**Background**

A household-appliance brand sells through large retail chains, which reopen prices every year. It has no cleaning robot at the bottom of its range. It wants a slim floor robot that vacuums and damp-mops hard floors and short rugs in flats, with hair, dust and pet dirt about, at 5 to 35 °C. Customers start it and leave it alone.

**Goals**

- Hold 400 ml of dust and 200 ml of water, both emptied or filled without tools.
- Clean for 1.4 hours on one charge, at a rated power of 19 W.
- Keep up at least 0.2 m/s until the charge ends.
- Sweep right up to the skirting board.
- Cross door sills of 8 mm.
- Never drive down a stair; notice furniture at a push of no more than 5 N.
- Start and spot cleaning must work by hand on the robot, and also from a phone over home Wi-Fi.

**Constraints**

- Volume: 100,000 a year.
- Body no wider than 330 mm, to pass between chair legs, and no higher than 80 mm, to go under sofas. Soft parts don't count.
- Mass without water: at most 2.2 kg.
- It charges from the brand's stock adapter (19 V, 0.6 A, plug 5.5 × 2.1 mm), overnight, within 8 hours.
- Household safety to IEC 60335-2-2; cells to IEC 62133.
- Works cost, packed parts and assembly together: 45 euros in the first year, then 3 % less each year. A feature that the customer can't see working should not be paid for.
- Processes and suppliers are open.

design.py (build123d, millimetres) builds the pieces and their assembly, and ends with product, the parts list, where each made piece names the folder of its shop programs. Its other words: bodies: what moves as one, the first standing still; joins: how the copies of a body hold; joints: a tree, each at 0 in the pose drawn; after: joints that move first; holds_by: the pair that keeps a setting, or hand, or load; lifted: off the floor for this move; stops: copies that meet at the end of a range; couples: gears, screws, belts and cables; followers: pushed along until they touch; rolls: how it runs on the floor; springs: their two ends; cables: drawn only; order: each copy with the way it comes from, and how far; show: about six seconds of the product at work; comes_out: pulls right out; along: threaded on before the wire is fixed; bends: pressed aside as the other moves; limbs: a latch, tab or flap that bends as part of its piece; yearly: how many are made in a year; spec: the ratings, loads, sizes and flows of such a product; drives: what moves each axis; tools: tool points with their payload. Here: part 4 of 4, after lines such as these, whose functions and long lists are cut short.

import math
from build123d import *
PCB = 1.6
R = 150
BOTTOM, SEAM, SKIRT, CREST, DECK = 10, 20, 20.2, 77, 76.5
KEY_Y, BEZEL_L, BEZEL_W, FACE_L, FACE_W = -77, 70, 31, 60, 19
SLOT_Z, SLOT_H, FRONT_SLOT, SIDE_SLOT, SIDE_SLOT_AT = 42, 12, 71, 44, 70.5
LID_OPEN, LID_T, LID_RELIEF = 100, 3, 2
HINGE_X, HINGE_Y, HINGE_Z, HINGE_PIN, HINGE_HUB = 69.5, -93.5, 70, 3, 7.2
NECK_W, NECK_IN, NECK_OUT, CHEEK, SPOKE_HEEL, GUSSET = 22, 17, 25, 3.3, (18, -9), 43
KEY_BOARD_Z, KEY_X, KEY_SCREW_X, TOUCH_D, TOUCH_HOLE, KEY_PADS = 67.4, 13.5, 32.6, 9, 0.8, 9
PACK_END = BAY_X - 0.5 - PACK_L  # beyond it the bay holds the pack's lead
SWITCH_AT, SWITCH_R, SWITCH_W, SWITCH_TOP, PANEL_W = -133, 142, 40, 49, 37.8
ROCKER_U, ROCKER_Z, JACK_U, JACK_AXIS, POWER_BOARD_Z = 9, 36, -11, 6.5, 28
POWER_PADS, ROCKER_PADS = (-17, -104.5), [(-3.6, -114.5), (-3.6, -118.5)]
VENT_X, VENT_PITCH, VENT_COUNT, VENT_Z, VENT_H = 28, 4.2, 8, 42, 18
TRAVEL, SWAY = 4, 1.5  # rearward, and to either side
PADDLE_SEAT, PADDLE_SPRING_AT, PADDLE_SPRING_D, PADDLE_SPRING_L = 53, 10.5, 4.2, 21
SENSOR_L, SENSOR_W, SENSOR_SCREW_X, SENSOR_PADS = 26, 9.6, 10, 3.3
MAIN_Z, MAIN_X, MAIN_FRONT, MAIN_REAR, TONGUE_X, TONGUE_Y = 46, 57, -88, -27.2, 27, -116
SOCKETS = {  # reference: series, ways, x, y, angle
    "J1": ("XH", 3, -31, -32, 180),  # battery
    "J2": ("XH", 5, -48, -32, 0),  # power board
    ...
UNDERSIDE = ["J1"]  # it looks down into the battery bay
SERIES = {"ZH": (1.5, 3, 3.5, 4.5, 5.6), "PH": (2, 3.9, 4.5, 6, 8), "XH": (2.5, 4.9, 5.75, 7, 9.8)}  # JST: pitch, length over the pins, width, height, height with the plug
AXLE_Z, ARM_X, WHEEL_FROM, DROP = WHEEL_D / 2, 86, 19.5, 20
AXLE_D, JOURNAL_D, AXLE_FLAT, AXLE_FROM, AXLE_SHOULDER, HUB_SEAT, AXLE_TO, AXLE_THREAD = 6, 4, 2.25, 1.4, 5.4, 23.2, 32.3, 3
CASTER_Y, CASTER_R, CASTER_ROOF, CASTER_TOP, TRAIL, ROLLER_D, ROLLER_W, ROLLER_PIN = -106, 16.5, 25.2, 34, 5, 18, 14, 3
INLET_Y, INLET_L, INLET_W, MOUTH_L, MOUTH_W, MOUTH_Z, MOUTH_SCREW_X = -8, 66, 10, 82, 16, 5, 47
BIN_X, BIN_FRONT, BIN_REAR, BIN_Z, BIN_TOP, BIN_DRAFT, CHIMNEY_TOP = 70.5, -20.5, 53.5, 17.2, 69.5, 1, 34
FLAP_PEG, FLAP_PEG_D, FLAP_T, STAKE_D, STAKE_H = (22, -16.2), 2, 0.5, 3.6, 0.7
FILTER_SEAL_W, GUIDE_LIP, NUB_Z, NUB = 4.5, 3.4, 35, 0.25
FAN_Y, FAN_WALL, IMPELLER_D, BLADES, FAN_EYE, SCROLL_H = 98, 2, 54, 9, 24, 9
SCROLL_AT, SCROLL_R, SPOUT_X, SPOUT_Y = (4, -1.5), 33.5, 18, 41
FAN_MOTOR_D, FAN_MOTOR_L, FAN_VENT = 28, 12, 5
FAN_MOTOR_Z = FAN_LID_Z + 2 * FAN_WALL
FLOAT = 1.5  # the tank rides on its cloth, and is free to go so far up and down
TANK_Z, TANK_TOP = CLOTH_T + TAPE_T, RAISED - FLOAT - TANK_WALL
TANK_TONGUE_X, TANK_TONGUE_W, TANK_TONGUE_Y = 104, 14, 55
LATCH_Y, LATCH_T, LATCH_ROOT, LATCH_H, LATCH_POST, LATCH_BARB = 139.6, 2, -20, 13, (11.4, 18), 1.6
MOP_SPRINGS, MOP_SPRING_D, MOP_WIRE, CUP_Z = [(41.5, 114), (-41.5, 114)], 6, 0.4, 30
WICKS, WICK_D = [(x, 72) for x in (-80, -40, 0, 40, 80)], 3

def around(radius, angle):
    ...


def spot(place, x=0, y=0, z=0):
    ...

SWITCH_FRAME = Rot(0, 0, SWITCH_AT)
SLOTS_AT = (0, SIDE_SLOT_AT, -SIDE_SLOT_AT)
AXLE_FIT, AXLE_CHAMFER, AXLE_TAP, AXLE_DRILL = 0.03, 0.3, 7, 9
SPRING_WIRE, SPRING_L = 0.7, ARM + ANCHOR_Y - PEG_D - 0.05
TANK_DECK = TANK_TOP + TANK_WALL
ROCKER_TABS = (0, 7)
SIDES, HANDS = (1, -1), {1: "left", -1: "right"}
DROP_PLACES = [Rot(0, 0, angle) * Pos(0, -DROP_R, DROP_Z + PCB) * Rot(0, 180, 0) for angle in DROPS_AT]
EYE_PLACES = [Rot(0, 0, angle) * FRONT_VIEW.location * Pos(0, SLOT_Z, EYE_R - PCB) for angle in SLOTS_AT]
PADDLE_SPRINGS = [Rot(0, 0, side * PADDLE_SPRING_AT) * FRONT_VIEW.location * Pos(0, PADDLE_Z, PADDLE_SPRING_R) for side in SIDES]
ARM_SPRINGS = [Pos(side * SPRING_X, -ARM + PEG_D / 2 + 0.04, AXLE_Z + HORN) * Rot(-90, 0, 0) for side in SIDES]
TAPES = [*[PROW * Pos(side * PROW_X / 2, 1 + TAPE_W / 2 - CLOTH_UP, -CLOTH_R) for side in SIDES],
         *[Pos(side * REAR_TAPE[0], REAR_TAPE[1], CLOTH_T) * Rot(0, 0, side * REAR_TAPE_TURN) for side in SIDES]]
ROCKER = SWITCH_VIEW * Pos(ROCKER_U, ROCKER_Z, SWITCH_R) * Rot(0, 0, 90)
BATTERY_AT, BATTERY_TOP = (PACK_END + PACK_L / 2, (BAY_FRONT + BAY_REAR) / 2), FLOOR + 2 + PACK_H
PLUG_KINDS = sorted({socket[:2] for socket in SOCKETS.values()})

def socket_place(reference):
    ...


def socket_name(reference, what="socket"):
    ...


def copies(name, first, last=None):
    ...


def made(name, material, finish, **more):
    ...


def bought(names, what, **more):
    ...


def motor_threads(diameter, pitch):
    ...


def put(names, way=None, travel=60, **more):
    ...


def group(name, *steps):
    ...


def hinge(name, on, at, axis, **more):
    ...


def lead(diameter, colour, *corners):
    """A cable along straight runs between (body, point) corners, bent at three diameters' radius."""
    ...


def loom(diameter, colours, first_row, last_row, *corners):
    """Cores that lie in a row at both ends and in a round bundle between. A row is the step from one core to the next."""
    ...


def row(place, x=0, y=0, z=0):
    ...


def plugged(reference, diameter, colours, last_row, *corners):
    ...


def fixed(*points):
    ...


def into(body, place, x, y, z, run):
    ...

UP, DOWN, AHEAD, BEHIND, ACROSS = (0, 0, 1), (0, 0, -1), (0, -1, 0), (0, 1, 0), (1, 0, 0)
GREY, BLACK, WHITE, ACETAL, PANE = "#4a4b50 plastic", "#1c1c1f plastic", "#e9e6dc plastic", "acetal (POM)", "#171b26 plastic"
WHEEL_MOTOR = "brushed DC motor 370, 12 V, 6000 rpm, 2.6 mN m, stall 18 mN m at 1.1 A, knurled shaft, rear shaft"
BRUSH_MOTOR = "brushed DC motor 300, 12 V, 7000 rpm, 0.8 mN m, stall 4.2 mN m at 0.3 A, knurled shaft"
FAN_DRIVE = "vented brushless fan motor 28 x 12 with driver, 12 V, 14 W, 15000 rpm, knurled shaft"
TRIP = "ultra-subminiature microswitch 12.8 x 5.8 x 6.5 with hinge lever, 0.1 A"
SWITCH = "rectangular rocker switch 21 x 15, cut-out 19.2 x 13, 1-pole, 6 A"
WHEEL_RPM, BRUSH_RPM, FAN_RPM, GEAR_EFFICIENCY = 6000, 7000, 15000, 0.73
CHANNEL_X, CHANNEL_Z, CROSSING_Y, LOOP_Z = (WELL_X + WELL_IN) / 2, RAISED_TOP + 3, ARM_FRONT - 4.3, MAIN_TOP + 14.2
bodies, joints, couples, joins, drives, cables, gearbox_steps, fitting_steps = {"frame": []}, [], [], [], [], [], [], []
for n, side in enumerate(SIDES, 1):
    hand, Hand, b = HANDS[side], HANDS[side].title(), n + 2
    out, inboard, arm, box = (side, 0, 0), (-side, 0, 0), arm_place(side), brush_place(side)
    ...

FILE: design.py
# Rails: pack 11.1 V, 3 A peak -> J1 -> 3 A slow fuse -> J2 -> master switch -> VBAT, which feeds every drive; the switch cuts them all.
#   Charge: 19 V 0.6 A adapter -> jack -> diode -> three-cell charger on the power board, 0.5 A up to 12.6 V -> J2 -> fuse -> pack. It precharges, ends the charge
#   at 46 mA, and runs only while the pack's thermistor (through J1 and J2) reads 0 to 50 C. The controller reads its state through J2, and stops it at 45 C or after 8 h.
#   Logic: VBAT -> step-down, 3.3 V 0.5 A, for the controller and the key board. Radio, encoders, sensors and fan lie behind two switches, which the
#   controller opens on the power key or a low pack: it then takes under 0.2 mA.
# Wheel motors (0.55 A): a DRV8870 bridge each, on two timer outputs, which also brakes by shorting; motor and two Hall channels share a six-way lead, J4 and J5.
# Brush motors (0.3 A): a low-side MOSFET each, J6 and J7. The controller reads a shunt under each of the four motors, and stops one that is jammed.
# Fan (1.2 A): its own driver, with speed and tacho lines, J3. Wheel-drop switches J15 and J16 open when a wheel hangs, which stops the drives.
# Drop sensors J8 to J10, obstacle sensors J11 to J13, keys and lamps J14: controller pins. Bumper gates and bin sensor stand on the main board.
# The leads J11 to J14 have service loops: they are plugged while top shell and bumper are held 80 above the chassis.
cables += [
    *loom(1.4, "red white black", Vector(2.5, 0, 0), Vector(0, 2, 0), *fixed(spot(socket_place("J1"), z=SERIES["XH"][4]), spot(socket_place("J1"), z=MAIN_Z - 18), (-39, -42, 18),
                                                                            (-39, -63, 18), (-39, -63, 29), (-37, BATTERY_AT[1], 29), (PACK_END, BATTERY_AT[1], 29))),
    *plugged("J2", 1.3, "black white yellow orange red", row(SWITCH_FRAME, 2.5), *fixed((-66, -30, LOOP_Z + 1), (-69, -30, CHANNEL_Z), (-CHANNEL_X, -25, CHANNEL_Z), (-CHANNEL_X, 66, CHANNEL_Z), (-74, 74, 42)), *into("frame", SWITCH_FRAME, *POWER_PADS, POWER_BOARD_Z + PCB, 12.4)),
    *plugged("J3", 1.2, "red black blue yellow", Vector(0, 1.5, 0), *fixed((66, -30, LOOP_Z), (69, -30, CHANNEL_Z), (CHANNEL_X, -25, CHANNEL_Z), (CHANNEL_X, 66, CHANNEL_Z), (58, 90, FAN_MOTOR_Z + 4), (30, FAN_Y, FAN_MOTOR_Z + 4), (FAN_MOTOR_D / 2, FAN_Y, FAN_MOTOR_Z + 4))),
    *plugged("J8", 1, "red black yellow", row(DROP_PLACES[0], 2), ("frame", (-6, -126, LOOP_Z)), *into("frame", DROP_PLACES[0], 0, SENSOR_PADS, 0, -12)),
    *plugged("J11", 1, "red black purple", row(EYE_PLACES[0], 2), *fixed((10, -100, LOOP_Z), (11, -75, 54), (1, -75, 54), (0, -102, 58), (0, -124, 58)), *into("bumper", EYE_PLACES[0], 0, SENSOR_PADS, 0, -12)),
    *plugged("J14", 1, "white red orange green black blue", Vector(-2, 0, 0), *fixed((20, -40, LOOP_Z), (-36, -46, 59), (-36, -56, 58), (24, -54, 57), (24, KEY_Y + KEY_PADS, KEY_BOARD_Z - 6.2)), *into("frame", Pos(0, KEY_Y, 0), 0, KEY_PADS, KEY_BOARD_Z, -6.2)),
    *[lead(1.6, "red", *into("frame", ROCKER, tab, 0, -20, -8)[::-1], *into("frame", SWITCH_FRAME, *pad, POWER_BOARD_Z + PCB, 6.4 + tab)) for tab, pad in zip(ROCKER_TABS, ROCKER_PADS)]]

bodies |= {
    "bumper": ["Bumper-1", "Bumper strip-1", "Front window-1", *copies("Side window", 1, 2), *copies("Strip screw", 1, 4), *copies("Sensor board", 4, 6), *copies("Reflex sensor", 4, 6), *copies("Sensor screw", 7, 12)],
    "tank": ["Tank-1", "Tank top-1", "Tank plug-1", *copies("Wick", 1, len(WICKS)), *copies("Hook tape", 1, len(TAPES)), "Mop cloth-1"],
    "lid": ["Lid-1", "Lid magnet-1"], "bin": ["Bin-1", "Bin cover-1", "Filter seal-1", *copies("Bin magnet", 1, 2), "Bin flap-1", "Mesh frame-1", "Filter mesh-1", "HEPA filter-1"],
    "fan": ["Fan rotor-1", "Impeller-1"], "caster": ["Caster fork-1", "Caster stem-1", "Caster clip-1", "Roller pin-1"], "roller": ["Caster roller-1"], "master switch": ["Switch rocker-1"]}
outward = lambda angle, sign=1: (*around(sign, angle), 0)

product = {
    "name": "Slim round robot vacuum with mop tank",
    "yearly": 100000,
    "pieces": {
        **made("Chassis", "ABS", GREY), **made("Top shell", "ABS", GREY), **made("Lid", "PC", "#2f3133 plastic"), **made("Hinge cap", ACETAL, BLACK),
        **made("Bezel", "ABS", "#17161b plastic"), **made("Key face", "PC", "#08080b plastic"),
        **made("Bumper", "ABS", GREY), **made("Bumper strip", "ABS", GREY), **made("Front window", "PC", PANE), **made("Side window", "PC", PANE),
        **made("Bumper leaf", "stainless spring steel 301", "steel", flexible=True), **made("Paddle spring", "stainless steel 304", "steel"),
        **made("Left paddle", ACETAL, BLACK), **made("Right paddle", ACETAL, BLACK),
        **{name: piece for hand in ("Left", "Right") for what in ("gear case", "motor plate", "wheel housing") for name, piece in made(f"{hand} {what}", "ABS", BLACK).items()},
        **made("Motor pinion", ACETAL, WHITE), **made("First gear", "PA6", WHITE), **made("Second gear", ACETAL, WHITE), **made("Wheel gear", "PA6", WHITE), **made("Brush gear", "PA6", WHITE),
        **made("Axle", "free-cutting steel 11SMnPb30", "steel", threads=[{"male": False, "d": AXLE_THREAD, "pitch": 0.5, "from": [0, 0, AXLE_TO], "to": [0, 0, AXLE_TO - AXLE_TAP]}]),
        **made("Wheel hub", "ABS", GREY), **made("Tyre", "rubber NR", "black rubber"), **made("Arm spring", "spring steel", "steel"),
        **made("Brush case", ACETAL, BLACK), **made("Brush motor plate", ACETAL, BLACK), **made("Brush hub", "PP", BLACK), **made("Felt washer", "felt", "grey felt"),
        **made("Caster fork", ACETAL, BLACK), **made("Caster roller", "PA6", WHITE), **made("Caster stem", "cold-heading steel C10C", "zinc steel"),
        **made("Suction mouth", "ABS", BLACK), **made("Mouth lip", "rubber EPDM", "black rubber"), **made("Inlet gasket", "foam", "black foam"), **made("Outlet gasket", "foam", "black foam"),
        **made("Bin", "PC", "clear", set=True), **made("Bin cover", "PC", "clear"), **made("Filter seal", "foam", "black foam"),
        **made("Bin flap", "silicone", "grey rubber"), **made("Mesh frame", "PA6", BLACK),
        **made("Fan duct", "ABS", BLACK), **made("Fan scroll", "ABS", BLACK), **made("Fan lid", "ABS", BLACK), **made("Impeller", ACETAL, WHITE),
        **made("Tank", "ABS", "#55606e plastic"), **made("Tank top", "ABS", "#55606e plastic"), **made("Tank plug", "silicone", "grey rubber"), **made("Mop cloth", "fabric", "#8d99a8 fabric"),
        **made("Mop spring", "stainless steel 304", "steel"), **made("Switch panel", "ABS", BLACK), **made("Battery cover", "ABS", GREY), **made("Battery pad", "foam", "black foam"),
        **{name: piece for what in ("Main", "Power", "Key", "Sensor", "Encoder") for name, piece in made(f"{what} board", "FR4", "green").items()},
        **bought("Shell screw, Hinge screw, Housing screw, Duct screw, Battery screw, Main board screw", "TAPPING 2.9x9.5"), **bought("Fan screw", "TAPPING 2.9x19"),
        **bought("Key screw, Sensor screw, Leaf screw, Mouth screw, Power board screw", "TAPPING 2.2x6.5"),
        **bought("Strip screw", "countersunk tapping screw ISO 7050 ST2.2 x 6.5", material="steel", finish="zinc steel", grams=0.2, threads=[{"male": True, "d": 2.2, "pitch": -0.8, "from": [0, 0, -1.1], "to": [0, 0, -6.5]}]),
        **bought("Case screw, Brush drive screw", "TAPPING 2.2x9.5"),
        # the machine screws are bought with a locking patch, which their names leave out
        **bought("Motor screw", "ISO7045 M2x4"), **bought("Wheel motor screw", "ISO7045 M3x5"), **bought("Wheel screw", "ISO7045 M3x6"), **bought("Wheel washer", "ISO7089 M3"),
        **bought("Lock washer", "spring lock washer M3, DIN 127 B, 3.1 x 6.2 x 0.8", material="steel", finish="zinc steel", grams=0.11),
        **bought("Gear pin", "ISO2338 2x18"), **bought("Caster clip", "DIN6799 3.2"), **bought("Lid magnet, Bin magnet", "MAGNET 6x2"),
        **bought("Roller pin", "ISO2338 3x20"), **bought("Hinge pin", "ISO2338 3x22"),
        **bought("Touch spring", "touch key spring 9 x 9, nickel-plated wire 0.4, with solder leg", material="spring steel", finish="nickel", grams=0.14),
        **bought("Wheel-drop switch", TRIP, material="pa66", finish=BLACK, grams=0.5), **bought("Switch lever", TRIP, material="stainless steel 304", finish="steel", grams=0.08),
        **bought("Reflex sensor", "reflective infrared sensor ITR20001, lamp and receiver in an opaque housing", material="pc", finish=BLACK, grams=0.25),
        **bought("Inner bush", "sintered bronze bush 4 x 8 x 4", material="sintered bronze", finish="bronze", grams=1),
        **bought("Outer bush", "sintered bronze bush 6 x 10 x 6", material="sintered bronze", finish="bronze", grams=2),
        **bought("Wheel motor", WHEEL_MOTOR, material="steel", finish="zinc steel", grams=51, threads=motor_threads(3, 0.5)), **bought("Wheel rotor", WHEEL_MOTOR, material="steel", finish="steel", grams=1.1),
        **bought("Brush motor", BRUSH_MOTOR, material="steel", finish="zinc steel", grams=22, threads=motor_threads(2, 0.4)), **bought("Brush rotor", BRUSH_MOTOR, material="steel", finish="steel", grams=0.5),
        **bought("Fan motor", FAN_DRIVE, material="steel", finish="zinc steel", grams=32, threads=motor_threads(2, 0.4)), **bought("Fan rotor", FAN_DRIVE, material="steel", finish="steel", grams=0.5),
        **bought("Encoder magnet", "encoder magnet disc 14 x 2.5, 12 poles, bore 2", material="bonded ferrite", finish=BLACK, grams=1.4),
        **bought("Battery", "lithium-ion battery pack 3S 18650, 11.1 V 3000 mAh, with protection board and thermistor", material="steel", finish="#2a62c9 plastic", grams=155),
        **bought("Master switch", SWITCH, material="pa66", finish=BLACK, grams=2.8), **bought("Switch rocker", SWITCH, material="pa66", finish=BLACK, grams=0.9),
        **bought("Optical gate", "slotted optical switch, 3.6 gap", material="pc", finish=BLACK, grams=0.3),
        **bought("Cable tie", "nylon cable tie 2.5 x 100", material="pa66", finish=WHITE, grams=0.25, flexible=True),
        **bought("Tuft", "nylon bristle tuft 2.6 x 63", material="pa6", finish=BLACK, grams=0.3, flexible=True),
        **bought("Filter mesh", "nylon filter mesh, 120 micron", material="fabric", finish="light grey fabric", grams=0.3),
        **bought("HEPA filter", "pleated HEPA filter cartridge 80 x 40 x 10", material="paper", finish=WHITE, grams=8),
        **bought("Wick", "felt wick 3 x 5", material="felt", finish="white felt", grams=0.02), **bought("Hook tape", "self-adhesive hook tape 10 x 115", material="fabric", finish="black fabric", grams=0.5),
        **{f"{series}{ways} {what}": {"bought": f"JST {series} {ways}-way {sold}", "material": "pa66", "finish": WHITE, "grams": round(0.08 * ways, 2)}
           for series, ways in PLUG_KINDS for what, sold in (("socket", "board header"), ("plug", "crimp plug"))}},
    "bodies": bodies,
    "joins": joins + [
        ["Front window-1", "Bumper-1", "glue"], ["Lid magnet-1", "Lid-1", "glue"], ["Lid magnet-2", "Top shell-1", "glue"], ["Master switch-1", "Switch panel-1", "snap"],
        ["Caster stem-1", "Caster fork-1", "press"], ["Roller pin-1", "Caster fork-1", "press"], ["Caster clip-1", "Caster stem-1", "snap"], ["Impeller-1", "Fan rotor-1", "press"],
        ["Mouth lip-1", "Suction mouth-1", "glue"], ["Inlet gasket-1", "Chassis-1", "glue"], ["Outlet gasket-1", "Fan duct-1", "glue"], ["Battery pad-1", "Battery-1", "glue"],
        ["Bin cover-1", "Bin-1", "snap"], ["Bin-1", "Bin flap-1", "stake"], ["Filter seal-1", "HEPA filter-1", "glue"], ["Filter mesh-1", "Mesh frame-1", "weld"],
        ["Tank top-1", "Tank-1", "weld"], ["Tank plug-1", "Tank top-1", "press"], *[[name, "Tank-1", "press"] for name in copies("Wick", 1, len(WICKS))],
        *[[name, other, "glue"] for name in copies("Hook tape", 1, len(TAPES)) for other in ("Tank-1", "Mop cloth-1")],
        *[[f"Reflex sensor-{k}", f"Sensor board-{k}", "solder"] for k in range(1, 7)],
        *[[socket_name(j), "Main board-1", "solder"] for j in SOCKETS], *[[socket_name(j, "plug"), socket_name(j), "press"] for j in SOCKETS]],
    "joints": joints + [
        # struck on one side, the bumper also sways and rocks in its two guide slots
        {"name": "bumper", "type": "slide", "on": "frame", "moves": "bumper", "at": [0, -R, SLOT_Z], "axis": [0, 1, 0], "range": [0, TRAVEL]},
        # magnets hold the lid shut and the bin down on its gaskets, and the open lid leans on its stop; a hand moves both
        hinge("lid", "frame", (0, HINGE_Y, HINGE_Z), ACROSS, range=[0, LID_OPEN], holds_by="hand"),
        {"name": "bin", "type": "slide", "on": "frame", "moves": "bin", "at": [0, 16, BIN_Z], "axis": list(UP), "range": [0, 66], "comes_out": True, "holds_by": "hand", "after": {"lid": LID_OPEN}},
        # its weight and two springs press the cloth on the floor, with 2 N empty and 4 N full
        {"name": "tank", "type": "slide", "on": "frame", "moves": "tank", "at": [0, 95, TANK_TOP], "axis": list(UP), "range": [-FLOAT, FLOAT], "lifted": True, "holds_by": "load"},
        hinge("fan", "frame", (0, FAN_Y, FAN_MOTOR_Z), UP), hinge("caster", "frame", (0, CASTER_Y, CASTER_ROOF), UP), hinge("roller", "caster", (0, CASTER_Y + TRAIL, ROLLER_D / 2), ACROSS),
        hinge("master switch", "frame", spot(ROCKER, z=1), Vector(spot(ROCKER, y=-1)) - Vector(spot(ROCKER)), range=[0, 20], holds_by=["Switch rocker-1", "Master switch-1"])],
    "stops": [*[{"joint": "bumper", "at": at, "between": ["Bumper strip-1", "Chassis-1"]} for at in (0, TRAVEL)], *[{"joint": "lid", "at": at, "between": ["Lid-1", "Top shell-1"]} for at in (0, LID_OPEN)],
              {"joint": "bin", "at": 0, "between": ["Bin-1", "Chassis-1"]},
              *[{"joint": "tank", "at": at, "between": ["Tank top-1", "Chassis-1"]} for at in (-FLOAT, FLOAT)],
              *[{"joint": f"{hand} arm", "at": at, "between": [f"{hand.title()} gear case-1", f"{hand.title()} wheel housing-1"]} for hand in HANDS.values() for at in (0, DROP)]],
    "couples": couples,
    "followers": [follower for n, hand in enumerate(HANDS.values(), 1) for follower in (
        {"joint": f"{hand} paddle", "between": [f"{hand.title()} paddle-1", "Bumper-1"], "toward": -1},
        {"joint": f"{hand} switch lever", "between": [f"Switch lever-{n}", f"{hand.title()} motor plate-1"], "toward": -1})],
    "bends": [["Bumper leaf-1", "Bumper-1"], *[[name, "Caster roller-1"] for name in copies("Tuft", 1, 4)]],  # the bristles' tips flick the roller while it stands sideways
    "drives": drives + [{"joint": "fan", "by": ["Fan motor-1", "Fan rotor-1"], "rated": 0.006, "peak": 0.012, "speed": 6 * FAN_RPM}],
    "tools": [{"on": "Tank-1", "at": [0, 95, 10], "payload_kg": 0.2}],
    "rolls": {"along": list(AHEAD), "wheels": [["left wheel", "Tyre-1"], ["right wheel", "Tyre-2"], ["roller", "Caster roller-1"]]},
    "limbs": [{"name": "flap", "of": "Bin flap-1", "box": [[-INLET_L, FLAP_PEG[1] + 2, -1], [INLET_L, 1, 2]], "at": [0, FLAP_PEG[1] + 2, CHIMNEY_TOP + FLAP_T / 2], "axis": [1, 0, 0], "range": [0, 60]},
              {"name": "tank latch", "of": "Tank-1", "box": [[LATCH_ROOT + 3, LATCH_Y - 1, 0], [LATCH_POST[1] + 2, R, CUP_Z]], "at": [LATCH_ROOT + 3, LATCH_Y + LATCH_T / 2, TANK_Z + LATCH_H / 2], "axis": list(DOWN), "range": [0, 3.8]}],
    "springs": [spring for n, side in enumerate(SIDES) for spring in (
        {"copy": f"Arm spring-{n + 1}", "from": [f"{HANDS[side]} arm", spot(ARM_SPRINGS[n])], "to": ["frame", spot(ARM_SPRINGS[n], z=SPRING_L)]},
        {"copy": f"Mop spring-{n + 1}", "from": ["tank", [*MOP_SPRINGS[n], TANK_DECK]], "to": ["frame", [*MOP_SPRINGS[n], CUP_Z]]},
        {"copy": f"Paddle spring-{n + 1}", "from": [f"{HANDS[side]} paddle", spot(PADDLE_SPRINGS[n])], "to": ["frame", spot(PADDLE_SPRINGS[n], z=PADDLE_SPRING_L)]})],
    "cables": cables,
    "order": gearbox_steps + [
        group("caster", put("Caster fork-1"), put("Caster stem-1", DOWN), put("Caster roller-1", DOWN), put("Roller pin-1", ACROSS)),
        group("mouth", put("Suction mouth-1"), put("Mouth lip-1", BEHIND)),
        group("fan head", put("Fan lid-1"), put(["Fan motor-1", "Fan rotor-1"], UP), put(copies("Motor screw", 5, 6), DOWN), put("Impeller-1", DOWN)),
        group("pack", put("Battery-1"), put("Battery pad-1", UP)),
        group("main board", put("Main board-1"), put([socket_name(j) for j in SOCKETS if j not in UNDERSIDE] + copies("Optical gate", 1, 2), UP), put(socket_name("J1"), DOWN)),
        *[group(f"sensor {k}", put(f"Sensor board-{k}"), put(f"Reflex sensor-{k}", way)) for k, way in enumerate([DOWN] * 3 + [outward(angle) for angle in SLOTS_AT], 1)],
        group("primary filter", put("Mesh frame-1"), put("Filter mesh-1", BEHIND)),
        group("filters", put("HEPA filter-1"), put("Filter seal-1", BEHIND), put("@primary filter", AHEAD)),
        group("bin", put("Bin-1"), put(copies("Bin magnet", 1, 2), DOWN), put("Bin flap-1", UP), put("@filters", path=[[0, NUB + 0.1, 0], [0, 0, 56]]), put("Bin cover-1", UP)),
        group("keys", put("Key board-1"), put(copies("Touch spring", 1, 2), UP)),
        group("lid", put("Lid-1"), put("Lid magnet-1", DOWN)),
        group("bumper", put("Bumper-1"), *[step for k, (window_copy, angle) in enumerate(zip(("Front window-1", "Side window-1", "Side window-2"), SLOTS_AT)) for step in (
            put(window_copy, outward(angle, -1)), put(f"@sensor {k + 4}", outward(angle, -1)), put(copies("Sensor screw", 2 * k + 7, 2 * k + 8), outward(angle, -1)))]),
        group("top", put("Top shell-1"), put("Lid magnet-2", UP), put(copies("Hinge cap", 1, 2), DOWN), put(copies("Hinge screw", 1, 4), DOWN),
              put("@lid", turn={"at": [0, HINGE_Y, HINGE_Z], "axis": list(ACROSS), "angle": 90}, path=[[0, 3, -3], [0, 16.2, 0], [0, 0, 40]]),
              *[put(f"Hinge pin-{n}", path=[[-side * (NECK_W + 2), 0, 0], [0, 0, -50]]) for n, side in enumerate(SIDES, 1)],
              put("Key face-1", UP), put("Bezel-1", UP), put("@keys", DOWN), put(copies("Key screw", 1, 2), DOWN), put("@bumper", AHEAD, 160)),
        group("tank", put("Tank-1"), put(copies("Wick", 1, len(WICKS)), UP), put("Tank top-1", UP), put("Tank plug-1", UP), put(copies("Hook tape", 1, len(TAPES)), DOWN), put("Mop cloth-1", DOWN)),
        put("Chassis-1"), *[put(f"@sensor {k}", UP) for k in (1, 2, 3)], put(copies("Sensor screw", 1, 6), UP), put(copies("Bin magnet", 3, 4), UP),
        put("@caster", DOWN), put("Caster clip-1", path=[[0, -7, 0], [0, 0, 40]]), put("@mouth", DOWN), put(copies("Mouth screw", 1, 2), UP), put("Inlet gasket-1", UP),
        put("Fan duct-1", UP), put(copies("Duct screw", 1, 2), UP), put("Outlet gasket-1", path=[[0, -10, 0], [0, 0, 50]]), put("Fan scroll-1", UP), put("@fan head", UP), put(copies("Fan screw", 1, 3), UP),
        *fitting_steps,
        put("@main board", UP), put(copies("Main board screw", 1, 4), UP), put(["Left paddle-1", "Right paddle-1"], UP), put(copies("Paddle spring", 1, 2), UP),
        put("Power board-1", UP), put(copies("Power board screw", 1, 2), UP), put("Switch panel-1", UP), put(["Master switch-1", "Switch rocker-1"], outward(SWITCH_AT)),
        put([socket_name(j, "plug") for j in SOCKETS if j not in UNDERSIDE], UP), put("Bumper leaf-1", AHEAD), put("Leaf screw-1", AHEAD),
        put("@bin", UP),
        put("@top", UP, 80), put(copies("Shell screw", 1, 6), DOWN),
        put("Bumper strip-1", DOWN), put(copies("Strip screw", 1, 4), DOWN),
        put(socket_name("J1", "plug"), DOWN), put("@pack", DOWN), put("Battery cover-1", DOWN), put(copies("Battery screw", 1, 2), DOWN),
        put(copies("Felt washer", 1, 2), DOWN), put("@left side brush", DOWN), put("@right side brush", DOWN), put(copies("Mop spring", 1, 2), DOWN),
        put("@tank", turn={"at": [0, TANK_TONGUE_Y - 3, TANK_TOP], "axis": list(ACROSS), "angle": -11}, path=[[0, 3.7, -0.5], [0, 0, -40]])],
    "show": [
        {"move": {"roll": 380, "left brush": 1260, "right brush": 1260, "fan": 7200, "flap": 45}, "seconds": 1.8, "steady": True},
        {"move": {"roll": 380 + TRAVEL, "bumper": TRAVEL, "left brush": 1440, "right brush": 1440, "fan": 8280}, "seconds": 0.3, "steady": True},
        {"move": {"roll": 190, "bumper": 0, "caster": 180, "left brush": 2160, "right brush": 2160, "fan": 12240, "flap": 0}, "seconds": 1.1},
        {"move": {"lid": LID_OPEN}, "seconds": 0.9}, {"move": {"bin": 66}, "seconds": 0.7}, {"move": {"bin": 0}, "seconds": 0.6}, {"move": {"lid": 0}, "seconds": 0.8}],
    "spec": {
        "size": [2 * R, 2 * R, CREST], "grams": 1990,
        "volts": 11.1, "watts": 19, "run_hours": 1.4,
        "flows": [{"of": "air", "in": [0, INLET_Y, MOUTH_Z + 2], "out": [VENT_X, FAN_Y + SPOUT_Y - 2, VENT_Z], "open": {"flap": 60}, "bore": 8}]},
}
